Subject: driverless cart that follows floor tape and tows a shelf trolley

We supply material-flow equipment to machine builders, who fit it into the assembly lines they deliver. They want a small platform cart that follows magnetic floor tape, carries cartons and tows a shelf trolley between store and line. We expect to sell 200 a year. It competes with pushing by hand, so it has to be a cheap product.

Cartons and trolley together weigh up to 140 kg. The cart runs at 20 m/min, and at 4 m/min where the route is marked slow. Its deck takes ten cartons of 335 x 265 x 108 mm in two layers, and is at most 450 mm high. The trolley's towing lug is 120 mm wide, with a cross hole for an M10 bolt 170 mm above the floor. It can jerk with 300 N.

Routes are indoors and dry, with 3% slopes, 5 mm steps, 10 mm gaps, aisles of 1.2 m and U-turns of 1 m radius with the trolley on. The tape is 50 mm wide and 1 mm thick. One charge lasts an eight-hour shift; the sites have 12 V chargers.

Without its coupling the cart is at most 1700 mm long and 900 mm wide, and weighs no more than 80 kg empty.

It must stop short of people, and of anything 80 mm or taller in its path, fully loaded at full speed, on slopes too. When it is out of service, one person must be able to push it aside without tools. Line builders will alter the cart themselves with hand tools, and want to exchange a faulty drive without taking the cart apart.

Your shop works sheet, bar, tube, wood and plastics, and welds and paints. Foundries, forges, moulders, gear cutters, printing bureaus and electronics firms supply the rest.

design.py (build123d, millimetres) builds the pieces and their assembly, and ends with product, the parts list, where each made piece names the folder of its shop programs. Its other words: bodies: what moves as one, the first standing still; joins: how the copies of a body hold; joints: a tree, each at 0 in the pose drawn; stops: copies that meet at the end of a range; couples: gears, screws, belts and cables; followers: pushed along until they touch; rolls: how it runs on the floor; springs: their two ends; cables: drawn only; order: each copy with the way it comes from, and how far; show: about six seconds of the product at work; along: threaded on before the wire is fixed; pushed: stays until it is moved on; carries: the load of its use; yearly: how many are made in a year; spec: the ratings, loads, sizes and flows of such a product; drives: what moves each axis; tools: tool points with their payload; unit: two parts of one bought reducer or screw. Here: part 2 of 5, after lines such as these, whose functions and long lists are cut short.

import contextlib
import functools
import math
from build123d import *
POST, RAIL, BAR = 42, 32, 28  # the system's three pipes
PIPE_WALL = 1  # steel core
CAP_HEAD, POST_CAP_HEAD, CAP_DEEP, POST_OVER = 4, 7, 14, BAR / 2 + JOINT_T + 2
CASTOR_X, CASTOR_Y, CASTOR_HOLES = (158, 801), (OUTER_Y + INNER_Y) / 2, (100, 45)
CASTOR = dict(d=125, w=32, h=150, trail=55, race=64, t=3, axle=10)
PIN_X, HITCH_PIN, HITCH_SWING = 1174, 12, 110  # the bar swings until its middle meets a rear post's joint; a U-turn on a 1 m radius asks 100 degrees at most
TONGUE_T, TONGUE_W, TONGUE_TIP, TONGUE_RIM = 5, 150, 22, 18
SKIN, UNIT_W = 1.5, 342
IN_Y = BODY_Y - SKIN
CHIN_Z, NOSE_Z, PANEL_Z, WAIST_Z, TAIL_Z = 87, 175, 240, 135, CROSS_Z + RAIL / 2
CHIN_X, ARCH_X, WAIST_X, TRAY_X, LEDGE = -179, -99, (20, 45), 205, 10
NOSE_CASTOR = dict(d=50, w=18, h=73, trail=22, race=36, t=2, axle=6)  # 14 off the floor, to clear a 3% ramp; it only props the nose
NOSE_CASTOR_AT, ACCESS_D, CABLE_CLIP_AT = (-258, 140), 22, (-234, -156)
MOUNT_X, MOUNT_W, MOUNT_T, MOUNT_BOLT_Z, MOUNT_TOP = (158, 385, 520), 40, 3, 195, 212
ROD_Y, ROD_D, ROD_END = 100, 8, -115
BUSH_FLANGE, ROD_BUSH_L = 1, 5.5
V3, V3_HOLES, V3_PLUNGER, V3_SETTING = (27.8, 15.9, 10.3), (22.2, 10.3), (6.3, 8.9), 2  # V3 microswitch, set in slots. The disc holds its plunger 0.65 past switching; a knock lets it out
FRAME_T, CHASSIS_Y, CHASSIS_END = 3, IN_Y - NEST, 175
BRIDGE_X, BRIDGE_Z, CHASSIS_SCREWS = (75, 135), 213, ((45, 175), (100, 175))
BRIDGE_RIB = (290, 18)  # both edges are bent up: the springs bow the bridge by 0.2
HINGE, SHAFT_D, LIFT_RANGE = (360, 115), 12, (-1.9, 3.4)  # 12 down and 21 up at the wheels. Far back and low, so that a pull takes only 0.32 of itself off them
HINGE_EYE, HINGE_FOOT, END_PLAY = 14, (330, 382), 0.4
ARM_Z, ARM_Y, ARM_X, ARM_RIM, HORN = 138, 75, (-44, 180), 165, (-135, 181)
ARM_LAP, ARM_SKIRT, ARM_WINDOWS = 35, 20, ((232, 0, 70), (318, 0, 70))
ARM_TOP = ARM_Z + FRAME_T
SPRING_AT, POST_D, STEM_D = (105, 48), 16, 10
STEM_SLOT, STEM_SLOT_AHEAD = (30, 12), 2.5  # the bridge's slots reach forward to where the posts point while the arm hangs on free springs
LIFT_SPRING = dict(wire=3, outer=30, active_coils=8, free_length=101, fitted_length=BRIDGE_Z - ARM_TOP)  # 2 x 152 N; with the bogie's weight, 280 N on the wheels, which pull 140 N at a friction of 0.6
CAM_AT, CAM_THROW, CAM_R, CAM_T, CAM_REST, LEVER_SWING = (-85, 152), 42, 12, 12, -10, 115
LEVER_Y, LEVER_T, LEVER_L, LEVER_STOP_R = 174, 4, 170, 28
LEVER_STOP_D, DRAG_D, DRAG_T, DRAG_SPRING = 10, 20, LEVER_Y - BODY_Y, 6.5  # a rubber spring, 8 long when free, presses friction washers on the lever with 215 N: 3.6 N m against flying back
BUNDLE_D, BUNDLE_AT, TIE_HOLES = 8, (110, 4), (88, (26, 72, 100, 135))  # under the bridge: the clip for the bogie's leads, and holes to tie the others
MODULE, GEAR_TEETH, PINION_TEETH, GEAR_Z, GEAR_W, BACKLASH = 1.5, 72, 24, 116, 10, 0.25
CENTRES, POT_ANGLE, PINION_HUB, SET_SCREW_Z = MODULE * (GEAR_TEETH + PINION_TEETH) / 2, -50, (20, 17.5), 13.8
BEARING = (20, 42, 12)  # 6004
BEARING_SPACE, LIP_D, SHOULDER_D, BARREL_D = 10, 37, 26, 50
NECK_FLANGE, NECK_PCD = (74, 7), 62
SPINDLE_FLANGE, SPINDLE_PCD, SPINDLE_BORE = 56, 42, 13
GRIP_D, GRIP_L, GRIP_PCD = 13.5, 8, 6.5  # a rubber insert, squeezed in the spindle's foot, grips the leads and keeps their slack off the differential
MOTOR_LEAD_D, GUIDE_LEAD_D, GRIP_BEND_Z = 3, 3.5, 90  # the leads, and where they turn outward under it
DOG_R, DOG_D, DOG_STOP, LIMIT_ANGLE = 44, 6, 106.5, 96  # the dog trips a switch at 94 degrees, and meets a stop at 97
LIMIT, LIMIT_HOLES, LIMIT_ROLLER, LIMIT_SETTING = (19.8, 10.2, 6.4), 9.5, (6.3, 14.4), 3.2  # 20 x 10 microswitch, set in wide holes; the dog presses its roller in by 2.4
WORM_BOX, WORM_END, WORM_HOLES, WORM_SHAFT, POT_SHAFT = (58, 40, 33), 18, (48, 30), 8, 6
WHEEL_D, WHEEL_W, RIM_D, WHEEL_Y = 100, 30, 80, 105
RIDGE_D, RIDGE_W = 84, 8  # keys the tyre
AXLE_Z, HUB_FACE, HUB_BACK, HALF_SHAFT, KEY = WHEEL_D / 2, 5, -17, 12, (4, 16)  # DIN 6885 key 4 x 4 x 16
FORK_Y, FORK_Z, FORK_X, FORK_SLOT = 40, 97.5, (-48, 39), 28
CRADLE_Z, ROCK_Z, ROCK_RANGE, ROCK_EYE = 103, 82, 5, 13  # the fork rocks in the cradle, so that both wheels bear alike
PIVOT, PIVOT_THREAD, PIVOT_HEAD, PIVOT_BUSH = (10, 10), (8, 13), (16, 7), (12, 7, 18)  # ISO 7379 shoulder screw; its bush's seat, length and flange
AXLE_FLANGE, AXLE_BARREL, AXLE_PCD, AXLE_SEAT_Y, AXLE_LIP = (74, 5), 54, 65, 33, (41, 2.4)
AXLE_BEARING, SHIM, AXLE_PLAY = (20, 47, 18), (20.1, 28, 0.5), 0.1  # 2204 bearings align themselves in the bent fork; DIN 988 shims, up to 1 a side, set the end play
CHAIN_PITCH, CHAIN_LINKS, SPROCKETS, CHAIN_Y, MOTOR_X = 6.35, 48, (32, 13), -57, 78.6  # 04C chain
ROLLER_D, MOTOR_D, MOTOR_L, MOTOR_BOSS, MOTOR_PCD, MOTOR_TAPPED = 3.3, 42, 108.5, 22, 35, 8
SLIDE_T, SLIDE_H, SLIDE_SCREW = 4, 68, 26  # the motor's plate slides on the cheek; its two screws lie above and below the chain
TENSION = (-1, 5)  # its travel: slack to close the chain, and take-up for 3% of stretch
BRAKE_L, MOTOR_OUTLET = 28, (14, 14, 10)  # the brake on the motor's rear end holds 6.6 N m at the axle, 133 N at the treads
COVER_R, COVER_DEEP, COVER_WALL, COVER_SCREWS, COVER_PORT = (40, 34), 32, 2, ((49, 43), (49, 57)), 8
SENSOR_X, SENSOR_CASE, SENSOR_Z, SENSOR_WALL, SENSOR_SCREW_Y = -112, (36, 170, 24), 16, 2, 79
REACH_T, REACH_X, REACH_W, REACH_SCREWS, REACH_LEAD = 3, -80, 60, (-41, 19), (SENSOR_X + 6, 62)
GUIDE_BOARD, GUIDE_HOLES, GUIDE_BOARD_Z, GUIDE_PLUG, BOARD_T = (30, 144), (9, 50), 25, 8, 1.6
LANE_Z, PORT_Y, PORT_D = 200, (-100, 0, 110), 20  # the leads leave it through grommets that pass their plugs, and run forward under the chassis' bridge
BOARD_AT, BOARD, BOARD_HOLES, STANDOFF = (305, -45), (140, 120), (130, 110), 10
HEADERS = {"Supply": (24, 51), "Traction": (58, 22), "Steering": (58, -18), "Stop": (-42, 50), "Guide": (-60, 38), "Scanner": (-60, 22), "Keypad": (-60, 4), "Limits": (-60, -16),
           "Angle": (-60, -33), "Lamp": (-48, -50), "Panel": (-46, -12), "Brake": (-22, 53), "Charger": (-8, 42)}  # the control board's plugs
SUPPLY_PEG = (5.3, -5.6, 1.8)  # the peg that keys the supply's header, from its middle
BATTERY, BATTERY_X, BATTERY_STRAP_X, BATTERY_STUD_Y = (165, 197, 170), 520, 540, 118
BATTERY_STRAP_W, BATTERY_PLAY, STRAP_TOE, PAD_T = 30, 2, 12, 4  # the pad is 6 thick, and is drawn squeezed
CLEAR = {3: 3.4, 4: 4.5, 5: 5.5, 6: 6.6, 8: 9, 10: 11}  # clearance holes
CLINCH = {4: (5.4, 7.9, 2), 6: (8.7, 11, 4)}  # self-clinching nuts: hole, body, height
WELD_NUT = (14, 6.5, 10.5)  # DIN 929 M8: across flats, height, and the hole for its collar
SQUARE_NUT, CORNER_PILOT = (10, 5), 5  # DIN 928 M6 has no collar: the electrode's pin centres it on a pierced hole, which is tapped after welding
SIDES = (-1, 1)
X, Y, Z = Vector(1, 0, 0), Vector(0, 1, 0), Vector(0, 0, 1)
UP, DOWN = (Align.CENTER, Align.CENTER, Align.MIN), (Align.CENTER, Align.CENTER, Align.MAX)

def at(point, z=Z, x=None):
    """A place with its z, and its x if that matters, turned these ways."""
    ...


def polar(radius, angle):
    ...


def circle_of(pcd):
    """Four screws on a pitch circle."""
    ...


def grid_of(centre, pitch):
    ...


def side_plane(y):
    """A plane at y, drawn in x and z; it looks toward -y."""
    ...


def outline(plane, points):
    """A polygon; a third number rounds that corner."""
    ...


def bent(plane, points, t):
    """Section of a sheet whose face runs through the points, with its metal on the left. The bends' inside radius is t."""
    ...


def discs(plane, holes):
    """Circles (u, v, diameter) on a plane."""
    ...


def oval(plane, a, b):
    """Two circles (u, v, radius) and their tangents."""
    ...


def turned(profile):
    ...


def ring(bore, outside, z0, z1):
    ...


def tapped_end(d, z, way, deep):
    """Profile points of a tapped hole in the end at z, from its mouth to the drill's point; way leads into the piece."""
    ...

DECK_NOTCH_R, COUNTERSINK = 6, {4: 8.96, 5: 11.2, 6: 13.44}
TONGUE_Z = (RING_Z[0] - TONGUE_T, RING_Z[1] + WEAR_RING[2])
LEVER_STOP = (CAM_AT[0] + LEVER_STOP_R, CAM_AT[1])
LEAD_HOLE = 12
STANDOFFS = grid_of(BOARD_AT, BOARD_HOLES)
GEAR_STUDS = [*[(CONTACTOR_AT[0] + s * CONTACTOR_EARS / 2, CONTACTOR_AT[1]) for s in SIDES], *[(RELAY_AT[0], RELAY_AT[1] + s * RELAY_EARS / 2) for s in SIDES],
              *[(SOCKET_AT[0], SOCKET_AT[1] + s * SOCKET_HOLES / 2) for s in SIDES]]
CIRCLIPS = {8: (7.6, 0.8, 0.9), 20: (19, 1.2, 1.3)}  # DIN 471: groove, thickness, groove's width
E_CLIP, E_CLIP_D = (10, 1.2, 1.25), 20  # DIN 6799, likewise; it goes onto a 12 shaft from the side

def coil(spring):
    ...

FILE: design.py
# ======================================================================== Chassis, swing arm and lift
def make_lift_spring():
    return coil(LIFT_SPRING)


CLIP_BAND, CLIP_REACH = 1.2, 8  # a nylon P-clip's band, and its screw from the cable's skin
BUNDLE_SCREW = (BUNDLE_AT[0], BUNDLE_AT[1] + BUNDLE_D / 2 + CLIP_REACH)


def chassis_holes(side):
    return [(*CAM_AT, SHAFT_D + 2), (MOUNT_X[0], MOUNT_BOLT_Z, WELD_NUT[2]), *[(x, z, CLINCH[6][0]) for x, z in [*CHASSIS_SCREWS, LEVER_STOP][:2 + (side > 0)]]]


def make_chassis():
    """A ribbed bridge for the springs; the horns of its cheeks carry the cam shaft."""
    w, top, bend = CHASSIS_Y, BRIDGE_Z + FRAME_T, 2 * FRAME_T
    knee, tip = top - 9, CAM_AT[0] - 17
    with BuildPart() as chassis:
        extrude(bent(Plane.YZ.offset(BRIDGE_X[0]), [(w, knee), (w, top), (-w, top), (-w, knee)], FRAME_T), amount=BRIDGE_X[1] - BRIDGE_X[0], dir=X)
        front, rear, rim = BRIDGE_X[0] - bend, BRIDGE_X[1] + bend, top + BRIDGE_RIB[1]
        extrude(bent(Plane.XZ, [(front, rim), (front, BRIDGE_Z), (rear, BRIDGE_Z), (rear, rim)], FRAME_T), amount=BRIDGE_RIB[0] / 2, both=True)
        for s in SIDES:
            extrude(outline(side_plane(s * w), [(tip, WAIST_Z + 2, 8), (WAIST_X[0], WAIST_Z + 2, 5), (WAIST_X[1], TAIL_Z, 5), (BRIDGE_X[1], TAIL_Z, 8), (CHASSIS_END, MOUNT_BOLT_Z - 12, 8),
                                                (CHASSIS_END, knee, 8), (BRIDGE_X[0], knee), (tip, CAM_AT[1] + 16, 8)]), amount=FRAME_T, dir=-Y * s)
            extrude(discs(side_plane(s * w), chassis_holes(s)), amount=FRAME_T, both=True, mode=Mode.SUBTRACT)
        with BuildSketch(Plane.XY.offset(top)):
            with Locations(*[(SPRING_AT[0] - STEM_SLOT_AHEAD, s * SPRING_AT[1]) for s in SIDES]):
                SlotOverall(*STEM_SLOT)
            with Locations(BUNDLE_SCREW, *[(TIE_HOLES[0], s * y) for y in TIE_HOLES[1] for s in SIDES]):
                Circle(CLEAR[4] / 2)
        extrude(amount=-FRAME_T, mode=Mode.SUBTRACT)
    return chassis.part


POT_AT = polar(CENTRES, POT_ANGLE)
WORM_SCREWS = grid_of((CENTRES - WORM_END + WORM_BOX[0] / 2, 0), WORM_HOLES)
DOG_STOPS = [polar(DOG_R, 180 + s * DOG_STOP) for s in SIDES]
LIMIT_PLACES = [at((*polar(DOG_R + DOG_D / 2, 180 + s * LIMIT_ANGLE), ARM_Z - LIMIT[2] / 2), Z * s, Vector(*polar(1, 180 + s * (LIMIT_ANGLE + 90)))) * Pos(-Vector(*LIMIT_ROLLER)) for s in SIDES]
LIMIT_SCREWS = [(place * Pos(s * LIMIT_HOLES / 2)).position for place in LIMIT_PLACES for s in SIDES]


def make_swing_arm():
    """A channel that carries the steering; the cam lifts the horn on its right flange."""
    front, rear = ARM_X
    horn = [(front, HORN[1], 3), (HORN[0], HORN[1], 3), (HORN[0], HORN[1] + 10, 5), (-60, HORN[1] + 22, 10), (-30, HORN[1] + 22, 10), (20, ARM_RIM, 10)]
    with BuildPart() as arm:
        extrude(bent(Plane.YZ.offset(front), [(-ARM_Y, ARM_RIM - 10), (-ARM_Y, ARM_Z), (ARM_Y, ARM_Z), (ARM_Y, ARM_RIM - 10)], FRAME_T), amount=rear - front, dir=X)
        for s, head in ((-1, [(front, ARM_RIM, 5)]), (1, horn)):
            extrude(outline(side_plane(s * ARM_Y), [(front, ARM_RIM - 10), *head, (rear, ARM_RIM, 5), (rear, ARM_RIM - 10)]), amount=FRAME_T, dir=-Y * s)
        extrude(discs(Plane.XY.offset(ARM_Z), [(0, 0, LIP_D), (CENTRES, 0, 13.2), (*POT_AT, 10.2), *[(x, y, CLEAR[5]) for x, y in circle_of(NECK_PCD) + DOG_STOPS], *[(x, y, CLEAR[4]) for x, y in WORM_SCREWS],
                                               *[(p.X, p.Y, LIMIT_SETTING) for p in LIMIT_SCREWS], *[(SPRING_AT[0], s * SPRING_AT[1], CLEAR[6]) for s in SIDES]]), amount=FRAME_T, mode=Mode.SUBTRACT)
    return arm.part


def make_arm_tail():
    """A channel, open downward, that is lap-welded under the swing arm and runs beneath the tray to the hinge."""
    front, rear, knee, foot = ARM_X[1] - ARM_LAP, HINGE[0] + HINGE_EYE, ARM_Z - 10, HINGE[1] - HINGE_EYE
    with BuildPart() as tail:
        extrude(bent(Plane.YZ.offset(front), [(ARM_Y, knee), (ARM_Y, ARM_Z), (-ARM_Y, ARM_Z), (-ARM_Y, knee)], FRAME_T), amount=rear - front, dir=X)
        for s in SIDES:
            extrude(outline(side_plane(s * ARM_Y), [(front, knee), (front, ARM_Z - ARM_SKIRT, 5), (rear - 4 * HINGE_EYE, ARM_Z - ARM_SKIRT, 10), (rear - 2 * HINGE_EYE, foot, 10), (rear, foot, 10), (rear, knee)]),
                    amount=FRAME_T, dir=-Y * s)
        extrude(discs(Plane.XZ, [(*HINGE, SHAFT_D + 2)]), amount=ARM_Y, both=True, mode=Mode.SUBTRACT)
        extrude(discs(Plane.XY.offset(ARM_Z), ARM_WINDOWS), amount=-FRAME_T, mode=Mode.SUBTRACT)
    return tail.part


HINGE_Y = ARM_Y + BUSH_FLANGE + END_PLAY + FRAME_T


def make_hinge_bracket():
    """Welded under the tray; two holes leave room to press the tray's studs in."""
    (front, rear), knee, foot = HINGE_FOOT, TAIL_Z - 10, HINGE[1] - HINGE_EYE
    studs = [(x, y, 12) for x, y in STANDOFFS + GEAR_STUDS if front < x < rear and abs(y) < HINGE_Y]
    with BuildPart() as bracket:
        extrude(bent(Plane.YZ.offset(front), [(HINGE_Y, knee), (HINGE_Y, TAIL_Z), (-HINGE_Y, TAIL_Z), (-HINGE_Y, knee)], FRAME_T), amount=rear - front, dir=X)
        for s in SIDES:
            extrude(outline(side_plane(s * HINGE_Y), [(front, knee), (HINGE[0] - HINGE_EYE, foot, 10), (HINGE[0] + HINGE_EYE, foot, 10), (rear, knee)]), amount=FRAME_T, dir=-Y * s)
        extrude(discs(Plane.XZ, [(*HINGE, SHAFT_D + 0.1)]), amount=HINGE_Y, both=True, mode=Mode.SUBTRACT)
        extrude(discs(Plane.XY.offset(TAIL_Z), studs), amount=-FRAME_T, mode=Mode.SUBTRACT)
    return bracket.part


def post_height(face, angle, x):
    """How high over the arm a shoulder at x stands that meets a face of the bridge when the arm has swung by this angle."""
    a = math.radians(angle)
    return round((face - HINGE[1] - (HINGE[0] - x) * math.sin(a)) / math.cos(a) + HINGE[1] - ARM_TOP, 1)


STOP_WASHER = (6.4, 18, 1.6)  # ISO 7093
POST_SHOULDER = post_height(BRIDGE_Z, LIFT_RANGE[1], SPRING_AT[0] - 5)
POST_TOP = post_height(BRIDGE_Z + FRAME_T, LIFT_RANGE[0], SPRING_AT[0] - math.sqrt(STOP_WASHER[1] ** 2 - STEM_SLOT[1] ** 2) / 2)  # the washer's rim meets the slot's sides
POST_THREAD, DRAW_THREAD = (6, 12), (6, 30)  # the long screw on top catches by 5 while the spring is still free, and draws it together
POST_PROFILE = [(POST_D / 2, 0, 0.5), (POST_D / 2, POST_SHOULDER, 0.5), (STEM_D / 2, POST_SHOULDER), (STEM_D / 2, POST_TOP, 0.5),
                *tapped_end(DRAW_THREAD[0], POST_TOP, -1, DRAW_THREAD[1]), *tapped_end(POST_THREAD[0], 0, 1, POST_THREAD[1])[::-1]]


def make_spring_post():
    return turned(POST_PROFILE)


PIN_HALF, PIN_GROOVE, CAM_HALF = HINGE_Y + 5, HINGE_Y + END_PLAY, IN_Y - 0.3
CAM_GROOVE, CAM_SHAFT_END, CAM_Y, CAM_PIN = CHASSIS_Y - FRAME_T - BUSH_FLANGE - END_PLAY - E_CLIP[2], LEVER_Y + LEVER_T + 4, ARM_Y - FRAME_T / 2, 4


def shaft_profile(z0, z1):
    return [(0, z0), (SHAFT_D / 2, z0, 0.8), (SHAFT_D / 2, z1, 0.8), (0, z1)]


def shaft(z0, z1, grooves):
    with BuildPart() as part:
        add(turned(shaft_profile(z0, z1)))
        for z in grooves:
            add(ring(E_CLIP[0], POST, z, z + E_CLIP[2]), mode=Mode.SUBTRACT)
    return part.part


def make_hinge_pin():
    return shaft(-PIN_HALF, PIN_HALF, (PIN_GROOVE, -PIN_GROOVE - E_CLIP[2]))


def make_cam_shaft():
    with BuildPart() as part:
        add(shaft(-CAM_HALF, CAM_SHAFT_END, (CAM_GROOVE, -CAM_GROOVE - E_CLIP[2])))
        with Locations(at((0, 0, CAM_Y), Y)):
            Cylinder(CAM_PIN / 2, POST, mode=Mode.SUBTRACT)
    return part.part


def make_cam():
    with BuildPart() as cam:
        extrude(oval(Plane.XY, (0, 0, CAM_R), (CAM_THROW, 0, CAM_R)), amount=CAM_T / 2, both=True)
        with Locations((0, 0, CAM_T / 2)):
            CounterSinkHole((SHAFT_D + 0.05) / 2, SHAFT_D / 2 + 1, counter_sink_angle=90)
        Cylinder(CAM_PIN / 2, POST, rotation=(90, 0, 0), mode=Mode.SUBTRACT)
    return cam.part


KNOB_THREAD = (6, 9)


def make_lever():
    """The arm lies along +x. The slot's ends meet a sleeve: down, and up."""
    start, play = 180 - CAM_REST - LEVER_SWING, 1
    with BuildPart() as lever:
        with BuildSketch():
            add(oval(Plane.XY, (0, 0, 16), (LEVER_L, 0, 11)))
            SlotArc(CenterArc((0, 0), LEVER_STOP_R - 5, start, LEVER_SWING, mode=Mode.PRIVATE), 36)
            SlotArc(CenterArc((0, 0), LEVER_STOP_R, start + play, LEVER_SWING - 2 * play, mode=Mode.PRIVATE), LEVER_STOP_D + 1, mode=Mode.SUBTRACT)
            Circle((SHAFT_D + 0.2) / 2, mode=Mode.SUBTRACT)
            with Locations((LEVER_L, 0)):
                Circle(KNOB_THREAD[0] / 2, mode=Mode.SUBTRACT)
        extrude(amount=LEVER_T)
    return lever.part


# ======================================================================== Steering
def teeth(count):
    """A spur gear's outline, 20 degrees, with a tooth on +x."""
    pitch = MODULE * count / 2
    base, root, tip = pitch * math.cos(math.radians(20)), pitch - 1.25 * MODULE, pitch + MODULE
    involute = lambda r: math.tan(a := math.acos(min(base / r, 1))) - a
    half = lambda r: math.degrees((math.pi * MODULE - BACKLASH) / 4 / pitch + involute(pitch) - involute(r))
    radii = [root + (tip - root) * k / 5 for k in range(6)]
    with BuildSketch() as sketch:
        with BuildLine():
            for k in range(count):
                a = 360 * k / count
                Spline(*[polar(r, a - half(r)) for r in radii])
                Line(polar(tip, a - half(tip)), polar(tip, a + half(tip)))
                Spline(*[polar(r, a + half(r)) for r in radii[::-1]])
                Line(polar(root, a + half(root)), polar(root, a + 360 / count - half(root)))
        make_face()
    return sketch.sketch


GEAR_TIP, PINION_TIP = MODULE * (GEAR_TEETH / 2 + 1), MODULE * (PINION_TEETH / 2 + 1)
GEAR_PROFILE = [(SHOULDER_D / 2, 0, 0.5), (GEAR_TIP, 0), (GEAR_TIP, GEAR_W), (SHOULDER_D / 2, GEAR_W, 0.5)]


def make_steering_gear():
    with BuildPart() as gear:
        add(turned(GEAR_PROFILE))
        extrude(teeth(GEAR_TEETH), amount=GEAR_W, dir=Z, mode=Mode.INTERSECT)
        extrude(discs(Plane.XY, [*[(x, y, 5) for x, y in circle_of(SPINDLE_PCD)], (-DOG_R, 0, DOG_D)]), amount=GEAR_W, mode=Mode.SUBTRACT)
    return gear.part


def pinion_profile(bore):
    return [(bore / 2, 0, 0.4), (PINION_TIP, 0), (PINION_TIP, GEAR_W), (PINION_HUB[0] / 2, GEAR_W), (PINION_HUB[0] / 2, PINION_HUB[1], 0.5), (bore / 2, PINION_HUB[1], 0.4)]


def pinion(bore):
    with BuildPart() as part:
        add(turned(pinion_profile(bore)))
        extrude(teeth(PINION_TEETH), amount=PINION_HUB[1], dir=Z, mode=Mode.INTERSECT)
        extrude(discs(Plane.YZ, [(0, SET_SCREW_Z, 4)]), amount=PINION_HUB[0], mode=Mode.SUBTRACT)
    return part.part


def make_steering_pinion():
    return pinion(WORM_SHAFT)


def make_sensor_pinion():
    return pinion(POT_SHAFT)


STACK = 2 * BEARING[2] + BEARING_SPACE
NECK_PROFILE = [(BEARING[1] / 2, 0, 0.6), (NECK_FLANGE[0] / 2, 0, 0.5), (NECK_FLANGE[0] / 2, NECK_FLANGE[1], 0.5), (BARREL_D / 2, NECK_FLANGE[1]), (BARREL_D / 2, STACK + 4, 1),
                (LIP_D / 2, STACK + 4, 0.5), (LIP_D / 2, STACK), (BEARING[1] / 2, STACK)]


def make_spindle_housing():
    with BuildPart() as housing:
        add(turned(NECK_PROFILE))
        extrude(discs(Plane.XY, [(x, y, 5) for x, y in circle_of(NECK_PCD)]), amount=NECK_FLANGE[1], mode=Mode.SUBTRACT)
    return housing.part


SPACER_PROFILE = [(LIP_D / 2, 0, 0.3), (BEARING[1] / 2 - 0.1, 0, 0.3), (BEARING[1] / 2 - 0.1, BEARING_SPACE, 0.3), (LIP_D / 2, BEARING_SPACE, 0.3)]


def make_bearing_spacer():
    return turned(SPACER_PROFILE)


CRADLE_TOP = CRADLE_Z + FRAME_T
SPINDLE_GROOVE = ARM_TOP + STACK - CRADLE_TOP
SPINDLE_PROFILE = [(SPINDLE_BORE / 2, -FRAME_T, 1), (BEARING[0] / 2, -FRAME_T, 0.5), (BEARING[0] / 2, 0), (SPINDLE_FLANGE / 2, 0, 0.5), (SPINDLE_FLANGE / 2, GEAR_Z - CRADLE_TOP, 0.5),
                   (SHOULDER_D / 2 - 0.02, GEAR_Z - CRADLE_TOP), (SHOULDER_D / 2 - 0.02, ARM_TOP - CRADLE_TOP, 0.5), (BEARING[0] / 2, ARM_TOP - CRADLE_TOP),
                   (BEARING[0] / 2, SPINDLE_GROOVE + 5, 0.8), (SPINDLE_BORE / 2, SPINDLE_GROOVE + 5, 1)]


def make_spindle():
    """Hollow, for the bogie's leads. The seat is ground to h6: the bearings slide on, so that the bogie comes out with one circlip."""
    with BuildPart() as spindle:
        add(turned(SPINDLE_PROFILE))
        add(ring(CIRCLIPS[20][0], POST, SPINDLE_GROOVE, SPINDLE_GROOVE + CIRCLIPS[20][2]), mode=Mode.SUBTRACT)
        extrude(discs(Plane.XY, [(x, y, CLEAR[5]) for x, y in circle_of(SPINDLE_PCD)]), amount=GEAR_Z - CRADLE_TOP, mode=Mode.SUBTRACT)
    return spindle.part


# ======================================================================== Bogie
CHEEK_Y, FORK_TOP = FORK_Y + FRAME_T, FORK_Z + FRAME_T
FORK_EARS = [x + s * 2 * FRAME_T for s, x in zip(SIDES, FORK_X)]  # outer faces, front and rear
CRADLE_EARS = [x + s * (END_PLAY + BUSH_FLANGE + FRAME_T) for s, x in zip(SIDES, FORK_EARS)]


def rocking_ears(faces, top, wide, bore):
    """A strip along x, with both ends bent down round the rocking axis."""
    knee, foot = top - 8, ROCK_Z - ROCK_EYE
    with BuildPart() as strip:
        extrude(bent(Plane.XZ, [(faces[1], knee), (faces[1], top), (faces[0], top), (faces[0], knee)], FRAME_T), amount=wide / 2, both=True)
        for s, x in zip(SIDES, faces):
            extrude(outline(Plane.YZ.offset(x), [(-wide / 2, knee), (-ROCK_EYE, foot, 8), (ROCK_EYE, foot, 8), (wide / 2, knee)]), amount=FRAME_T, dir=-X * s)
        extrude(discs(Plane.YZ, [(0, ROCK_Z, bore)]), amount=WHEEL_D, both=True, mode=Mode.SUBTRACT)
    return strip.part


def make_cradle():
    """Under the spindle. Its edges meet the fork's back, and end the rocking."""
    with BuildPart() as cradle:
        add(rocking_ears(CRADLE_EARS, CRADLE_TOP, SPINDLE_FLANGE, PIVOT_BUSH[0]))
        extrude(discs(Plane.XY.offset(CRADLE_Z), [(0, 0, BEARING[0] + 0.2), *[(x, y, CLEAR[5]) for x, y in circle_of(SPINDLE_PCD)], *[(REACH_SCREWS[0], s * REACH_SCREWS[1], 4) for s in SIDES]]),
                amount=FRAME_T, mode=Mode.SUBTRACT)
    return cradle.part


SLIDE_SCREWS = [s * SLIDE_SCREW for s in SIDES]


def tension_slots(plane, slots):
    """Slots (height, width) over the motor's travel."""
    with BuildSketch(plane) as sketch:
        for z, wide in slots:
            with Locations((MOTOR_X + sum(TENSION) / 2, z)):
                SlotCenterToCenter(TENSION[1] - TENSION[0], wide)
    return sketch.sketch

def make_fork():
    """The left cheek reaches back to carry the motor. The axle comes in from below, through the slots."""
    knee = FORK_Z - 8
    with BuildPart() as fork:
        extrude(bent(Plane.YZ.offset(FORK_X[0]), [(CHEEK_Y, knee), (CHEEK_Y, FORK_TOP), (-CHEEK_Y, FORK_TOP), (-CHEEK_Y, knee)], FRAME_T), amount=FORK_X[1] - FORK_X[0], dir=X)
        add(rocking_ears(FORK_EARS, FORK_TOP, FORK_Y, PIVOT_THREAD[0] + 0.1))
        for s in SIDES:
            plane, foot = side_plane(s * CHEEK_Y), AXLE_Z - COVER_R[0] + 2
            rear = [(FORK_X[1], foot, 20)] if s > 0 else [(25, foot, 40), (MOTOR_X + COVER_R[1], AXLE_Z - COVER_R[1] - 1, 30), (MOTOR_X + COVER_R[1], AXLE_Z + COVER_R[1] + 1, 30)]
            extrude(outline(plane, [(FORK_X[0], knee), (-COVER_R[0] + 4, foot, 20), *rear, (FORK_X[1], knee)]), amount=FRAME_T, dir=-Y * s)
            with BuildSketch(plane):
                with Locations((0, AXLE_Z)):
                    Circle((AXLE_BARREL + 0.2) / 2)
                    Rectangle(FORK_SLOT, WHEEL_D, align=(Align.CENTER, Align.MAX))
                with Locations(*[(x, AXLE_Z + z) for x, z in circle_of(AXLE_PCD)], *(COVER_SCREWS if s < 0 else ())):
                    Circle(CLEAR[4] / 2)
            extrude(amount=FRAME_T, both=True, mode=Mode.SUBTRACT)
        extrude(tension_slots(side_plane(-FORK_Y), [(AXLE_Z, MOTOR_BOSS), *[(AXLE_Z + z, CLEAR[5]) for z in SLIDE_SCREWS]]), amount=FRAME_T, mode=Mode.SUBTRACT)
        extrude(discs(Plane.XY.offset(FORK_Z), [(0, 0, BEARING[0]), *[(x, y, 13) for x, y in circle_of(SPINDLE_PCD)]]), amount=FRAME_T, mode=Mode.SUBTRACT)  # for the leads, and the heads of the spindle's screws
    return fork.part


MOTOR_SCREWS, MOTOR_Y = circle_of(MOTOR_PCD), FORK_Y - SLIDE_T


def make_motor_plate():
    """The motor's face lies on z = 0, and its boss centres it. The heads of its screws lie flush, under the cheek."""
    with BuildPart() as plate:
        with BuildSketch():
            SlotOverall(SLIDE_H, MOTOR_D, rotation=90)
        extrude(amount=SLIDE_T)
        extrude(discs(Plane.XY, [(0, 0, MOTOR_BOSS + 0.2), *[(0, y, 5) for y in SLIDE_SCREWS]]), amount=SLIDE_T, mode=Mode.SUBTRACT)
        with Locations(*[(x, y, SLIDE_T) for x, y in MOTOR_SCREWS]):
            CounterSinkHole(CLEAR[4] / 2, COUNTERSINK[4] / 2, counter_sink_angle=90)
    return plate.part


AXLE_MOUTH = AXLE_SEAT_Y - CHEEK_Y
AXLE_FLOOR = AXLE_MOUTH + SHIM[2] + AXLE_BEARING[2] + AXLE_PLAY
AXLE_HOUSING_PROFILE = [(AXLE_BEARING[1] / 2, AXLE_MOUTH, 0.6), (AXLE_BARREL / 2, AXLE_MOUTH, 0.8), (AXLE_BARREL / 2, 0), (AXLE_FLANGE[0] / 2, 0, 0.3), (AXLE_FLANGE[0] / 2, AXLE_FLANGE[1], 0.5),
                        (AXLE_BARREL / 2, AXLE_FLANGE[1]), (AXLE_BARREL / 2, AXLE_FLOOR + AXLE_LIP[1], 0.8), (AXLE_LIP[0] / 2, AXLE_FLOOR + AXLE_LIP[1], 0.5), (AXLE_LIP[0] / 2, AXLE_FLOOR), (AXLE_BEARING[1] / 2, AXLE_FLOOR)]


def make_axle_housing():
    with BuildPart() as housing:
        add(turned(AXLE_HOUSING_PROFILE))
        extrude(discs(Plane.XY, [(x, y, CLEAR[4]) for x, y in circle_of(AXLE_PCD)]), amount=AXLE_FLANGE[1], mode=Mode.SUBTRACT)
    return housing.part


KEYWAY_TOP = HALF_SHAFT / 2 + 1.8
HUB_PROFILE = [(HALF_SHAFT / 2, HUB_BACK, 0.5), (13, HUB_BACK, 0.5), (13, -WHEEL_W / 2), (RIM_D / 2, -WHEEL_W / 2),
               (RIM_D / 2, -RIDGE_W / 2), (RIDGE_D / 2, -RIDGE_W / 2), (RIDGE_D / 2, RIDGE_W / 2), (RIM_D / 2, RIDGE_W / 2),
               (RIM_D / 2, WHEEL_W / 2), (RIM_D / 2 - 3, WHEEL_W / 2), (15, HUB_FACE), (HALF_SHAFT / 2, HUB_FACE, 0.5)]


def make_wheel_hub():
    with BuildPart() as hub:
        add(turned(HUB_PROFILE))
        Box(KEYWAY_TOP, KEY[0], 2 * WHEEL_W, align=(Align.MIN, Align.CENTER, Align.CENTER), mode=Mode.SUBTRACT)
    return hub.part


def make_drive_tyre():
    with BuildPart() as tyre:
        revolve(outline(Plane.XZ, [(RIM_D / 2, -WHEEL_W / 2), (WHEEL_D / 2, -WHEEL_W / 2, 4), (WHEEL_D / 2, WHEEL_W / 2, 4), (RIM_D / 2, WHEEL_W / 2)]), Axis.Z)
        Cylinder(RIDGE_D / 2, RIDGE_W, mode=Mode.SUBTRACT)
    return tyre.part


def make_chain_cover():
    """Drawn round the axle, with its rim on z = 0. A key reaches the motor plate's screws through two slots."""
    posts = [(x, z - AXLE_Z) for x, z in COVER_SCREWS]
    with BuildPart() as cover:
        extrude(oval(Plane.XY, (0, 0, COVER_R[0]), (MOTOR_X, 0, COVER_R[1])), amount=COVER_DEEP, dir=Z)
        fillet(cover.edges().group_by(Axis.Z)[-1], 4)
        extrude(oval(Plane.XY, (0, 0, COVER_R[0] - COVER_WALL), (MOTOR_X, 0, COVER_R[1] - COVER_WALL)), amount=COVER_DEEP - COVER_WALL, dir=Z, mode=Mode.SUBTRACT)
        extrude(discs(Plane.XY, [(x, y, 9) for x, y in posts]), amount=COVER_DEEP)
        extrude(discs(Plane.XY, [(0, 0, 24), *[(x, y, CLEAR[4]) for x, y in posts]]), amount=COVER_DEEP, mode=Mode.SUBTRACT)
        extrude(tension_slots(Plane.XY, [(y, COVER_PORT) for y in SLIDE_SCREWS]), amount=COVER_DEEP, mode=Mode.SUBTRACT)
    return cover.part


SENSOR_TOP = SENSOR_Z + SENSOR_CASE[2]


def make_sensor_bracket():
    """Aluminium, so as not to bend the tape's field. Its foot is the sensor's lid."""
    with BuildPart() as bracket:
        extrude(bent(Plane.XZ, [(SENSOR_X, SENSOR_TOP), (REACH_X + REACH_T, SENSOR_TOP), (REACH_X + REACH_T, CRADLE_TOP), (REACH_SCREWS[0] + 9, CRADLE_TOP)], REACH_T), amount=REACH_W / 2, both=True)
        with BuildSketch(Plane.XY.offset(SENSOR_TOP)):
            with Locations((SENSOR_X, 0)):
                RectangleRounded(*SENSOR_CASE[:2], 4)
        extrude(amount=REACH_T)
        extrude(discs(Plane.XY.offset(SENSOR_TOP), [(REACH_LEAD[0], 0, LEAD_HOLE), *[(SENSOR_X, s * SENSOR_SCREW_Y, CLEAR[3]) for s in SIDES]]), amount=REACH_T, mode=Mode.SUBTRACT)
        extrude(discs(Plane.XY.offset(CRADLE_TOP), [(REACH_SCREWS[0], s * REACH_SCREWS[1], CLEAR[4]) for s in SIDES]), amount=REACH_T, mode=Mode.SUBTRACT)
        extrude(discs(Plane.YZ.offset(REACH_X), [(0, REACH_LEAD[1], LEAD_HOLE)]), amount=REACH_T, mode=Mode.SUBTRACT)
    return bracket.part


PILOT = 2.3  # for 2.9 tapping screws


def make_sensor_case():
    """Drawn round its middle, with its floor on z = 0."""
    long, wide, high = SENSOR_CASE
    posts = [(GUIDE_HOLES[0], s * GUIDE_HOLES[1]) for s in SIDES]
    with BuildPart() as case:
        with BuildSketch():
            RectangleRounded(long, wide, 4)
        extrude(amount=high)
        with BuildSketch(Plane.XY.offset(SENSOR_WALL)):
            RectangleRounded(long - 2 * SENSOR_WALL, wide - 2 * SENSOR_WALL, 2)
            with Locations(*[(0, s * (SENSOR_SCREW_Y + 2)) for s in SIDES]):
                SlotOverall(12, 8, rotation=90, mode=Mode.SUBTRACT)
        extrude(amount=high, mode=Mode.SUBTRACT)
        extrude(discs(Plane.XY, [(x, y, 7) for x, y in posts]), amount=GUIDE_BOARD_Z - SENSOR_Z)
        extrude(discs(Plane.XY, [(x, y, PILOT) for x, y in posts]), amount=high, mode=Mode.SUBTRACT)
        extrude(discs(Plane.XY.offset(high), [(0, s * SENSOR_SCREW_Y, PILOT) for s in SIDES]), amount=-10, mode=Mode.SUBTRACT)
    return case.part


def bare_board(size, holes):
    with BuildPart() as board:
        with BuildSketch():
            Rectangle(*size)
            with Locations(*holes):
                Circle(1.6, mode=Mode.SUBTRACT)
        extrude(amount=BOARD_T)
    return board.part


def make_guide_board():
    return bare_board(GUIDE_BOARD, [(GUIDE_HOLES[0], s * GUIDE_HOLES[1]) for s in SIDES])


def make_control_board():
    with BuildPart() as board:
        add(bare_board(BOARD, grid_of((0, 0), BOARD_HOLES)))
        extrude(discs(Plane((*HEADERS["Supply"], 0), X, Z), [SUPPLY_PEG]), amount=BOARD_T, mode=Mode.SUBTRACT)
    return board.part


# ======================================================================== Standard parts
SCREWS = {"Button": "ISO7380", "Cap": "ISO4762", "Countersunk": "ISO10642", "Hex": "ISO4017", "Pan": "ISO7045", "Set": "ISO4026", "Tapping": "TAPPING"}
HEADS = {"Button": {3: (5.7, 1.65), 4: (7.6, 2.2), 5: (9.5, 2.75), 6: (10.5, 3.3), 8: (14, 4.4)}, "Cap": {2: (3.8, 2), 3: (5.5, 3), 4: (7, 4), 5: (8.5, 5), 6: (10, 6)}, "Hex": {8: (13, 5.3)},
         "Pan": {3: (5.6, 2.4)}, "Tapping": {2.9: (5.5, 2.4), 4.2: (8, 3.5)}}
HEX_KEY = {2: 1.5, 2.9: 2, 3: 2, 4: 2.5, 4.2: 3, 5: 3, 6: 4, 8: 5}
NUTS = {"Nut": "ISO4032", "Lock nut": "ISO10511"}
NUT_SIZES = {2: (4, 1.6), 3: (5.5, 2.4), 4: (7, 3.2), 5: (8, 4.7), 6: (10, 5.2), 8: (13, 6.8), 10: (16, 8.4)}  # across flats, height
LOCK_NUT_H = {4: 5, 5: 6.2, 6: 7, 8: 9.2, 10: 11.4}


def hexagon(flats, height, bore=0):
    with BuildPart() as part:
        with BuildSketch():
            RegularPolygon(flats / 2, 6, major_radius=False)
            if bore:
                Circle(bore / 2, mode=Mode.SUBTRACT)
        extrude(amount=height)
    return part.part


def make_screw(kind, d, length):
    r, (wide, high) = d / 2, HEADS.get(kind, {}).get(d, (d, 0))
    with BuildPart() as screw:
        if kind == "Countersunk":
            add(turned([(0, 0), (COUNTERSINK[d] / 2, 0), (r, r - COUNTERSINK[d] / 2), (r, -length, d / 10), (0, -length)]))
        else:
            add(turned([(0, 0), (r, 0), (r, -length, d / 10), (0, -length)]))
        if kind == "Hex":
            add(hexagon(wide, high))
        elif kind == "Cap":
            add(turned([(0, 0), (wide / 2, 0), (wide / 2, high, d / 10), (0, high)]))
        elif high:
            add(turned([(0, 0), (wide / 2, 0), (wide / 2, high * 0.2), (wide * 0.4, high * 0.65), (wide / 4, high), (0, high)]))
        if kind != "Hex":
            with Locations((0, 0, high - d * 0.4)):
                add(hexagon(HEX_KEY[d] - (kind == "Set") * 0.5, d), mode=Mode.SUBTRACT)
    return screw.part


def make_nut(d):
    return hexagon(*NUT_SIZES[d], d)


def make_lock_nut(d):
    flats, high = NUT_SIZES[d]
    with BuildPart() as nut:
        add(make_nut(d))
        add(turned([(d / 2, high), (0.47 * flats, high), (0.47 * flats, LOCK_NUT_H[d], 0.07 * flats), (d / 2, LOCK_NUT_H[d])]))
    return nut.part


def make_weld_nut():
    """As welded, with its projections melted down; the collar lies in the sheet's hole."""
    flats, high, hole = WELD_NUT
    with BuildPart() as nut:
        add(hexagon(flats, high, 8))
        add(ring(8, hole - 0.1, -0.8, 0))
    return nut.part


def make_square_nut():
    flats, high = SQUARE_NUT
    return block((flats, flats, high), [(0, 0, 6)])


def make_clinch_nut(d):
    shank, body, high = CLINCH[d]
    return turned([(d / 2, -0.9), (shank / 2, -0.9), (shank / 2, 0), (body / 2, 0), (body / 2, high), (d / 2, high)])


def make_pin(d, length):
    return turned([(0, 0), (d / 2, 0), (d / 2, length, d / 10), (0, length)])


def make_spring_pin(d, length):
    """ISO 8752, as pressed in; its slot faces +x."""
    with BuildPart() as pin:
        add(turned([(0.3 * d, 0), (d / 2, 0, d / 10), (d / 2, length, d / 10), (0.3 * d, length)]))
        Box(d, 0.12 * d, length, align=(Align.MIN, Align.CENTER, Align.MIN), mode=Mode.SUBTRACT)
    return pin.part


def make_washer(bore, outside, thick):
    return ring(bore, outside, 0, thick)


def make_circlip(d):
    groove, thick, _ = CIRCLIPS[d]
    with BuildPart() as clip:
        add(ring(groove, groove + 3 + d / 8, 0, thick))
        extrude(discs(Plane.XY, [(groove / 2 + 2.2, s * 2.4, 3.6) for s in SIDES]), amount=thick)
        Box(d, 1, 3 * thick, align=(Align.MIN, Align.CENTER, Align.CENTER), mode=Mode.SUBTRACT)
    return clip.part


def make_e_clip():
    """Its mouth faces +x."""
    groove, thick, _ = E_CLIP
    with BuildPart() as clip:
        add(ring(groove, E_CLIP_D, 0, thick))
        Box(E_CLIP_D, 0.85 * groove, 3 * thick, align=(Align.MIN, Align.CENTER, Align.CENTER), mode=Mode.SUBTRACT)
    return clip.part


def make_shaft_bush():
    """Its flange lies on z = 0, where a clip traps it; its sleeve runs down."""
    r, seat = SHAFT_D / 2 + 0.03, SHAFT_D / 2 + 1.02
    return turned([(r, BUSH_FLANGE), (10, BUSH_FLANGE), (10, 0), (seat, 0), (seat, -FRAME_T, 0.3), (r, -FRAME_T)])


def make_pivot_bush():
    r, seat, end = PIVOT[0] / 2 + 0.03, PIVOT_BUSH[0] / 2 + 0.02, BUSH_FLANGE - PIVOT_BUSH[1]
    return turned([(r, BUSH_FLANGE), (PIVOT_BUSH[2] / 2, BUSH_FLANGE), (PIVOT_BUSH[2] / 2, 0), (seat, 0), (seat, end, 0.3), (r, end)])


def make_pivot_screw():
    """Its shoulder stands on z = 0."""
    r, top = PIVOT[0] / 2 - 0.01, PIVOT[1] + PIVOT_HEAD[1]
    with BuildPart() as screw:
        add(turned([(0, -PIVOT_THREAD[1]), (PIVOT_THREAD[0] / 2, -PIVOT_THREAD[1], 0.8), (PIVOT_THREAD[0] / 2, 0), (r, 0), (r, PIVOT[1]), (PIVOT_HEAD[0] / 2, PIVOT[1]), (PIVOT_HEAD[0] / 2, top, 0.8), (0, top)]))
        with Locations((0, 0, top - 4)):
            add(hexagon(HEX_KEY[PIVOT_THREAD[0]], 4), mode=Mode.SUBTRACT)
    return screw.part


def make_rod_bush():
    """Slit, so that its barb snaps through the sheet."""
    r, seat, end = ROD_D / 2 + 0.03, ROD_D / 2 + 0.98, BUSH_FLANGE - ROD_BUSH_L
    with BuildPart() as bush:
        add(turned([(r, BUSH_FLANGE), (7.5, BUSH_FLANGE), (7.5, 0), (seat, 0), (seat, -SKIN), (seat + 0.4, -SKIN), (seat - 0.2, end), (r, end)]))
        Box(ROD_D, 2.5, 2 * ROD_BUSH_L, align=(Align.MIN, Align.CENTER, Align.CENTER), mode=Mode.SUBTRACT)
    return bush.part


def make_knob():
    d, deep = KNOB_THREAD
    with BuildPart() as knob:
        with Locations((0, 0, 10)):
            Sphere(12.5)
        split(bisect_by=Plane.XY)
        Cylinder(d / 2, deep + 1, align=UP, mode=Mode.SUBTRACT)
    return knob.part


def make_inner_ring(size):
    return ring(size[0], 27, 0, size[2])


def make_outer_ring(size):
    r, wide = size[1] / 2, size[2]
    return turned([(13.8, 0.3), (r - 3.5, 0.3), (r - 3.5, 0), (r, 0, 0.4), (r, wide, 0.4), (r - 3.5, wide), (r - 3.5, wide - 0.3), (13.8, wide - 0.3)])


def make_key(play=0):
    with BuildPart() as key:
        with BuildSketch(Plane.YZ.offset(HALF_SHAFT / 2 - 2.5)):
            SlotOverall(KEY[1] + play, KEY[0], rotation=90)
        extrude(amount=KEY[0])
    return key.part


def make_cap(d, wide, head):
    """Its ribs are drawn as squeezed by the pipe."""
    r = d / 2 - PIPE_WALL + 0.02
    ribs = [point for z in (-2, -6, -10) for point in ((r - 1, z), (r, z), (r, z - 1.5), (r - 1, z - 3))]
    return turned([(0, head), (wide / 2, head, head / 3), (wide / 2, 0), (r - 1, 0), *ribs, (r - 1, -CAP_DEEP), (r - 2.5, -CAP_DEEP), (r - 2.5, head - 2.5), (0, head - 2.5)])


def make_hole_plug():
    r = ACCESS_D / 2
    return turned([(0, 1.5), (r + 2.2, 1.5, 0.8), (r + 2.2, 0), (r - 0.05, 0), (r - 0.05, -SKIN), (r + 0.35, -SKIN), (r - 0.4, -6), (r - 1.2, -6), (r - 1.2, 0), (0, 0)])


def make_grommet(sheet):
    """Slit, so that it opens round a lead and snaps through the sheet."""
    r, end = LEAD_HOLE / 2, -sheet - 4
    with BuildPart() as grommet:
        add(turned([(r - 1.2, 1.5, 0.6), (r + 1.2, 1.5, 0.5), (r + 1.2, 0), (r - 0.05, 0), (r - 0.05, -sheet), (r + 0.35, -sheet), (r - 0.4, end), (r - 1.2, end)]))
        Box(LEAD_HOLE, 2, 2 * LEAD_HOLE, align=(Align.MIN, Align.CENTER, Align.CENTER), mode=Mode.SUBTRACT)
    return grommet.part


def make_wall_grommet():
    """A cone leads its rear lip through the sheet."""
    r, lip, end = PORT_D / 2, 1.8, -SKIN - 4
    return turned([(r - 2.5, lip, 0.5), (r + 2.5, lip, 0.7), (r + 2.5, 0), (r, 0), (r, -SKIN), (r + 1, -SKIN), (r - 1, end), (r - 2.5, end, 0.5)])


GRIP_SEATS = dict(zip(("brown", "white", "grey", "blue"), circle_of(GRIP_PCD)))  # by the leads' colours


def make_lead_grip():
    """Its holes are drawn as the leads fill them, and without their slits"""
    with BuildPart() as grip:
        add(turned([(0, 0), (GRIP_D / 2, 0), (GRIP_D / 2, GRIP_L, 0.5), (0, GRIP_L)]))
        extrude(discs(Plane.XY, [(*seat, GUIDE_LEAD_D if colour == "grey" else MOTOR_LEAD_D) for colour, seat in GRIP_SEATS.items()]), amount=GRIP_L, mode=Mode.SUBTRACT)
    return grip.part


def make_cable_clip(d):
    loop = (d / 2 + CLIP_REACH, d / 2 + CLIP_BAND)
    with BuildPart() as clip:
        with BuildSketch(Plane.YZ):
            with Locations(loop):
                Circle(loop[1])
            with Locations((-5, 0)):
                Rectangle(loop[0] + 5, 2 * CLIP_BAND, align=Align.MIN)
            with Locations(loop):
                Circle(d / 2, mode=Mode.SUBTRACT)
        extrude(amount=5, both=True)
        Hole(2.2)
    return clip.part


TIED_AT = MOTOR_D / 2 + 1.6  # the motor's leads, from its axis


def make_cable_tie():
    """Round the traction motor and, on +x, its leads."""
    with BuildPart() as tie:
        with Locations((-MOTOR_D / 2 - 0.1, 0, 0)):
            Box(4.6, 6.4, 6.2, align=(Align.MAX, Align.CENTER, Align.CENTER))
        for grow, mode in ((CLIP_BAND, Mode.ADD), (0, Mode.SUBTRACT)):
            extrude(oval(Plane.XY, (0, 0, MOTOR_D / 2 + grow), (TIED_AT, 0, 4.4 + grow)), amount=1.8, both=True, mode=mode)
    return tie.part


HITCH_GRIP = TONGUE_Z[1] + TONGUE_T - TONGUE_Z[0]
PIN_L, PIN_HOLE = 45, 39.5  # ISO 2341 clevis pin


def make_hitch_pin():
    with BuildPart() as pin:
        add(turned([(0, 4), (10, 4, 1.6), (10, 0), (HITCH_PIN / 2, 0), (HITCH_PIN / 2, -PIN_L, 1.2), (0, -PIN_L)]))
        extrude(discs(Plane.YZ, [(0, -PIN_HOLE, 3.2)]), amount=HITCH_PIN, both=True, mode=Mode.SUBTRACT)
    return pin.part


def make_hitch_clip():
    """An R-clip; its straight leg lies along x, with the loop toward -x."""
    wire, loop, bend, y, tip = 2.5, 6, 5, 8, 17
    grip = (HITCH_PIN + wire) / 2 + 0.05
    x = math.sqrt((grip + bend) ** 2 - y ** 2)
    back = -x - math.sqrt((bend + loop) ** 2 - (y - loop) ** 2)
    f, g = loop / (loop + bend), grip / (grip + bend)
    with BuildPart() as clip:
        with BuildLine() as path:
            run = Line((tip, 0), (back, 0))
            for end in ((back - f * (x + back), loop + f * (y - loop)), (-g * x, g * y), (g * x, g * y), (x + 0.77 * bend, y - 0.64 * bend)):
                run = TangentArc(run @ 1, end, tangent=run % 1)
        with BuildSketch(Plane.YZ.offset(tip)):
            Circle(wire / 2)
        sweep(path=path.line)
    return clip.part


# ======================================================================== Castors; the top lies on z = 0, the wheel trails toward +x
CASTOR_PLATE, RACE_DEEP = (125, 76), 12


def castor_axle(size):
    return Vector(size["trail"], 0, size["d"] / 2 - size["h"])


def make_castor_plate():
    with BuildPart() as plate:
        with BuildSketch():
            RectangleRounded(*CASTOR_PLATE, 10)
            with Locations(*grid_of((0, 0), CASTOR_HOLES)):
                Circle(CLEAR[8] / 2, mode=Mode.SUBTRACT)
        extrude(amount=-CASTOR["t"])
        add(turned([(0, 0), (CASTOR["race"] / 2, 0), (CASTOR["race"] / 2, -RACE_DEEP + 0.2, 2), (0, -RACE_DEEP + 0.2)]))
    return plate.part


def make_castor_stem():
    r = NOSE_CASTOR["race"] / 2
    return turned([(0, 15), (5, 15, 1), (5, 0), (r, 0, 1), (r, -RACE_DEEP + 0.2, 1), (0, -RACE_DEEP + 0.2)])


def make_castor_fork(size):
    axle, r, t, half = castor_axle(size), size["race"] / 2, size["t"], size["w"] / 2 + 4
    eye, top = size["axle"] * 1.3, -RACE_DEEP - t
    with BuildPart() as fork:
        add(turned([(0, -RACE_DEEP), (r, -RACE_DEEP), (r, top, 1), (0, top)]))
        for s in SIDES:
            extrude(outline(side_plane(s * half), [(-r * 0.6, top + 1), (axle.X - eye, axle.Z - eye, eye), (axle.X + eye * 1.2, axle.Z - eye, eye * 0.8), (r * 0.7 + 4, top - 8, 6), (r * 0.6, top + 1)]), amount=t, dir=Y * s)
        with Locations(at(axle, Y)):
            Cylinder(size["axle"] / 2, 2 * (half + t))
        for s in SIDES:
            with Locations(at(axle + Y * s * (half + t), Y * s)):
                add(hexagon(size["axle"] * 1.6, size["axle"] / 2))
    return fork.part


def make_castor_hub(size):
    r, w, bore = size["d"] * 0.38, size["w"] / 2, size["axle"] / 2 + 0.05
    half = [(bore, w + 3.7), (bore * 2.4, w + 3.7), (bore * 2.8, w - 3), (r - 4, w - 3), (r - 2, w), (r, w), (r, 3), (r + 2, 3)]
    return turned([*half, *[(x, -z) for x, z in half[::-1]]])


def make_castor_tyre(size):
    r, w = size["d"] / 2, size["w"] / 2
    with BuildPart() as tyre:
        revolve(outline(Plane.XZ, [(size["d"] * 0.38, -w), (r, -w, w * 0.45), (r, w, w * 0.45), (size["d"] * 0.38, w)]), Axis.Z)
        add(make_castor_hub(size), mode=Mode.SUBTRACT)
    return tyre.part


# ======================================================================== Drives; a motor's face lies on z = 0, its shaft points up
SHAFT_FLAT, WORM_OUT, MOTOR_OUT, MOTOR_SHAFT, TAPPED = 3, 24, 22, 8, 6


def make_motor_shaft(length):
    with BuildPart() as part:
        add(turned([(0, -TAPPED), (MOTOR_SHAFT / 2, -TAPPED), (MOTOR_SHAFT / 2, length, 0.4), (0, length)]))
        with Locations((SHAFT_FLAT, 0, length)):
            Box(MOTOR_SHAFT, MOTOR_SHAFT, 17, align=(Align.MIN, Align.CENTER, Align.MAX), mode=Mode.SUBTRACT)
    return part.part


WORM_TAPPED = [(CENTRES - x, y) for x, y in WORM_SCREWS]


def make_steering_motor():
    long, wide, high = WORM_BOX
    with BuildPart() as motor:
        with BuildSketch():
            with Locations((WORM_END - long / 2, 0)):
                RectangleRounded(long, wide, 3)
        extrude(amount=-high)
        Cylinder(6.5, 1, align=UP)
        with Locations(at((WORM_END - long, 0, -high / 2), -X)):
            add(turned([(0, 0), (15.75, 0), (15.75, 52, 1.5), (6, 52), (6, 54.5), (0, 54.5)]))
        extrude(discs(Plane.XY, [(0, 0, MOTOR_SHAFT + 0.1), *[(x, y, 4) for x, y in WORM_TAPPED]]), amount=TAPPED + 0.1, both=True, mode=Mode.SUBTRACT)
    return motor.part


def make_traction_motor():
    r = MOTOR_D / 2
    with BuildPart() as motor:
        add(turned([(0, 2.5), (MOTOR_BOSS / 2, 2.5, 0.3), (MOTOR_BOSS / 2, 0), (r, 0, 0.4), (r, -41), (r - 0.5, -41.5), (r, -42), (r, 0.5 - MOTOR_L), (r - 0.5, -MOTOR_L), (r, -0.5 - MOTOR_L),
                    (r, -MOTOR_L - BRAKE_L, 1.2), (0, -MOTOR_L - BRAKE_L)]))
        with Locations((0, r, -MOTOR_L)):
            Box(*MOTOR_OUTLET)
        extrude(discs(Plane.XY, [(0, 0, MOTOR_SHAFT + 0.1)]), amount=TAPPED + 0.1, both=True, mode=Mode.SUBTRACT)
        extrude(discs(Plane.XY, [(x, y, 4) for x, y in MOTOR_SCREWS]), amount=-MOTOR_TAPPED, mode=Mode.SUBTRACT)
    return motor.part


POT_BUSH = 6.5


def make_potentiometer():
    r = POT_SHAFT / 2 + 0.05
    return turned([(0, -TAPPED - 0.1), (r, -TAPPED - 0.1), (r, POT_BUSH), (5, POT_BUSH, 0.4), (5, 0), (11, 0), (11, -19, 1), (0, -19)])


def make_potentiometer_shaft():
    return turned([(0, -TAPPED), (POT_SHAFT / 2, -TAPPED), (POT_SHAFT / 2, WORM_OUT, 0.4), (0, WORM_OUT)])


TRUNNIONS, TRUNNION_FLAT, SHAFT_STEP, SHAFT_THREAD = (-71, 53), 9, WHEEL_Y + HUB_BACK, (5, 14)
SHAFT_END = WHEEL_Y + HUB_FACE - 0.5


def make_differential():
    """A closed bevel differential; z is the axle, and the long trunnion takes the sprocket."""
    r, bore = BEARING[0] / 2, 7.05
    with BuildPart() as cage:
        add(turned([(bore, TRUNNIONS[0]), (r, TRUNNIONS[0], 0.6), (r, -AXLE_SEAT_Y), (SHOULDER_D / 2, -AXLE_SEAT_Y), (SHOULDER_D / 2, -30), (31, -30, 12), (31, 30, 12), (SHOULDER_D / 2, 30),
                    (SHOULDER_D / 2, AXLE_SEAT_Y), (r, AXLE_SEAT_Y), (r, TRUNNIONS[1], 0.6), (bore, TRUNNIONS[1])]))
        with Locations((TRUNNION_FLAT, 0, TRUNNIONS[0])):
            Box(r, 2 * r, 12, align=(Align.MIN, Align.CENTER, Align.MIN), mode=Mode.SUBTRACT)
    return cage.part


KEY_AT = (SHAFT_STEP + SHAFT_END) / 2


def make_half_shaft():
    with BuildPart() as part:
        add(turned([(0, 0.05), (7, 0.05), (7, SHAFT_STEP), (HALF_SHAFT / 2, SHAFT_STEP), (HALF_SHAFT / 2, SHAFT_END, 0.5), *tapped_end(SHAFT_THREAD[0], SHAFT_END, -1, SHAFT_THREAD[1])]))
        with Locations((0, 0, KEY_AT)):
            add(make_key(0.2), mode=Mode.SUBTRACT)
    return part.part


PITCH_R = [CHAIN_PITCH / 2 / math.sin(math.pi / n) for n in SPROCKETS]
CHAIN_LEAN = math.degrees(math.asin((PITCH_R[0] - PITCH_R[1]) / MOTOR_X))
CHAIN_RUN, SMALL_WRAP = MOTOR_X * math.cos(math.radians(CHAIN_LEAN)) / CHAIN_PITCH, SPROCKETS[1] * (0.5 - CHAIN_LEAN / 180)  # in pitches
SPROCKET_TURN = (CHAIN_LEAN - 90 + (2 * CHAIN_RUN + SMALL_WRAP) * 360 / SPROCKETS[0] % (360 / SPROCKETS[0]), 90 - CHAIN_LEAN + CHAIN_RUN * 360 / SPROCKETS[1])
SPROCKET_W, SPROCKET_HUB, SPROCKET_L, SPROCKET_SCREW_Z = 2.8, (30, 18), 12, 8


def chain_pin(k):
    """Where a pin lies, counted from the top of the large sprocket toward the motor."""
    top, bottom, small = 90 - CHAIN_LEAN, CHAIN_LEAN - 90, Vector(MOTOR_X, 0)
    if k < CHAIN_RUN:
        return Vector(*polar(PITCH_R[0], top)) + Vector(*polar(k * CHAIN_PITCH, -CHAIN_LEAN))
    if k < CHAIN_RUN + SMALL_WRAP:
        return small + Vector(*polar(PITCH_R[1], top - (k - CHAIN_RUN) * 360 / SPROCKETS[1]))
    if k < 2 * CHAIN_RUN + SMALL_WRAP:
        return small + Vector(*polar(PITCH_R[1], bottom)) - Vector(*polar((k - CHAIN_RUN - SMALL_WRAP) * CHAIN_PITCH, CHAIN_LEAN))
    return Vector(*polar(PITCH_R[0], bottom - (k - 2 * CHAIN_RUN - SMALL_WRAP) * 360 / SPROCKETS[0]))


def make_chain():
    pins = [chain_pin(k) for k in range(CHAIN_LINKS)]
    with BuildPart() as chain:
        for s in SIDES:
            extrude(oval(Plane.XY.offset(s * 1.55), (0, 0, PITCH_R[0] + 2.9), (MOTOR_X, 0, PITCH_R[1] + 2.9)), amount=1.6, dir=Z * s)
        extrude(oval(Plane.XY, (0, 0, PITCH_R[0] - 2.9), (MOTOR_X, 0, PITCH_R[1] - 2.9)), amount=4, both=True, mode=Mode.SUBTRACT)
        extrude(discs(Plane.XY, [(p.X, p.Y, ROLLER_D) for p in pins]), amount=3.9, both=True)
    return chain.part


def make_sprocket(k, bore):
    """A gap between teeth and the set screw lie on +x."""
    r, w, hub = PITCH_R[k], SPROCKET_W / 2, SPROCKET_HUB[k] / 2
    with BuildPart() as sprocket:
        add(turned([(bore / 2, -w, 0.4), (r + 2, -w, 0.6), (r + 2, w, 0.6), (hub, w), (hub, SPROCKET_L - w, 0.5), (bore / 2, SPROCKET_L - w, 0.4)]))
        with BuildSketch():
            with PolarLocations(0, SPROCKETS[k]):
                add(oval(Plane.XY, (r, 0, ROLLER_D / 2 + 0.1), (r + 2.5, 0, 2.7)))
        extrude(amount=w, both=True, mode=Mode.SUBTRACT)
        extrude(discs(Plane.YZ, [(0, SPROCKET_SCREW_Z - w, 4)]), amount=hub, mode=Mode.SUBTRACT)
    return sprocket.part


# ======================================================================== Electrics
def block(size, holes=(), radius=2):
    """A case that stands on z = 0."""
    with BuildPart() as part:
        with BuildSketch():
            RectangleRounded(*size[:2], radius)
            for x, y, d in holes:
                with Locations((x, y)):
                    Circle(d / 2, mode=Mode.SUBTRACT)
        extrude(amount=size[2])
    return part.part


def make_bumper_switch():
    with BuildPart() as switch:
        add(block(V3, [(s * V3_HOLES[0] / 2, -s * V3_HOLES[1] / 2, 3.1) for s in SIDES], 1))
        with Locations((-9, -V3[1] / 2 - 4, V3[2] / 2)):
            Box(0.5, 8, 4.8)
        with Locations(*[(V3[0] / 2 + 4, y, V3[2] / 2) for y in (4.5, -1.5)]):
            Box(8, 0.5, 4.8)
        with Locations(at((V3_PLUNGER[0], V3[1] / 2, V3[2] / 2), Y)):
            Cylinder(1.7, 12, mode=Mode.SUBTRACT)
    return switch.part


def make_switch_plunger():
    return turned([(0, 0), (1.6, 0, 0.5), (1.6, -6), (0, -6)])


LIMIT_FOOT, LIMIT_TAB = 2.9, 6.4


def make_limit_switch():
    """The origin lies between its holes. The lever is drawn at rest, as part of the case"""
    hinge, knee = (-8.6, 7.6), (7, 11.1)
    with BuildPart() as switch:
        with Locations((0, LIMIT[1] / 2 - LIMIT_FOOT)):
            Box(*LIMIT)
        extrude(oval(Plane.XY, (*hinge, 0.6), (*knee, 0.2)), amount=1.8, both=True)
        extrude(oval(Plane.XY, (*knee, 0.5), (*LIMIT_ROLLER, 1)), amount=1.8, both=True)
        with Locations(LIMIT_ROLLER):
            Cylinder(2.4, 3)
        with Locations(*[(x, -LIMIT_FOOT - LIMIT_TAB / 2) for x in (-8, 0.8, 8)]):
            Box(0.5, LIMIT_TAB, 3.2)
        with Locations(*[(s * LIMIT_HOLES / 2, 0) for s in SIDES]):
            Hole(2.35 / 2)
    return switch.part


POLES, POLE_Z, POLE_THREAD = [(-BATTERY[0] / 2 + 16, s * (BATTERY[1] / 2 - 22)) for s in SIDES], BATTERY[2], (6, 11)
FUSE, LUG_T, LUG_L, LUG_D = (20, 20, 11), 0.8, 21.5, 5
FUSE_BORE, FUSE_BUSH = 8.4, (8, 15, 3)  # the bush's sleeve, its flange and the flange's thickness


def make_battery():
    with BuildPart() as battery:
        add(block(BATTERY, radius=5))
        with Locations(*[(x - 4, y, POLE_Z - 8) for x, y in POLES]):
            Box(36, 30, 20, align=UP, mode=Mode.SUBTRACT)
        extrude(discs(Plane.XY.offset(POLE_Z), [(x, y, 16) for x, y in POLES]), amount=-8)
        extrude(discs(Plane.XY.offset(POLE_Z), [(x, y, POLE_THREAD[0]) for x, y in POLES]), amount=-POLE_THREAD[1], mode=Mode.SUBTRACT)
    return battery.part


def make_battery_fuse():
    return block(FUSE, [(0, 0, FUSE_BORE)])


def make_fuse_bush():
    """Keeps the live screw off the lug and the fuse's top, so that all current passes the fuse. Its flange lies on z = 0."""
    (sleeve, flange, thick), r, end = FUSE_BUSH, POLE_THREAD[0] / 2 + 0.1, 1 - LUG_T - FUSE[2]
    return turned([(r, thick), (flange / 2, thick), (flange / 2, 0), (sleeve / 2, 0), (sleeve / 2, end, 0.3), (r, end)])


def make_cable_lug(bore):
    with BuildPart() as lug:
        extrude(oval(Plane.XY, (0, 0, bore / 2 + 2.8), (11, 0, 1.7)), amount=LUG_T, dir=Z)
        extrude(discs(Plane.YZ.offset(LUG_L), [(0, LUG_D / 2, LUG_D)]), amount=11 - LUG_L)
        Hole(bore / 2)
    return lug.part


def make_pole_cover():
    """Stretched by 3% over the screw's head."""
    return turned([(4.85, 0), (10.5, 0), (10.5, 8, 2), (0, 8), (0, 6), (4.85, 6)])

def make_battery_pad():
    return block((BATTERY_STRAP_W, BATTERY[1] - 20, PAD_T), radius=1)


EAR_T, CONTACTOR, RELAY = 3, (46, 46, 58), (23, 80, 72)
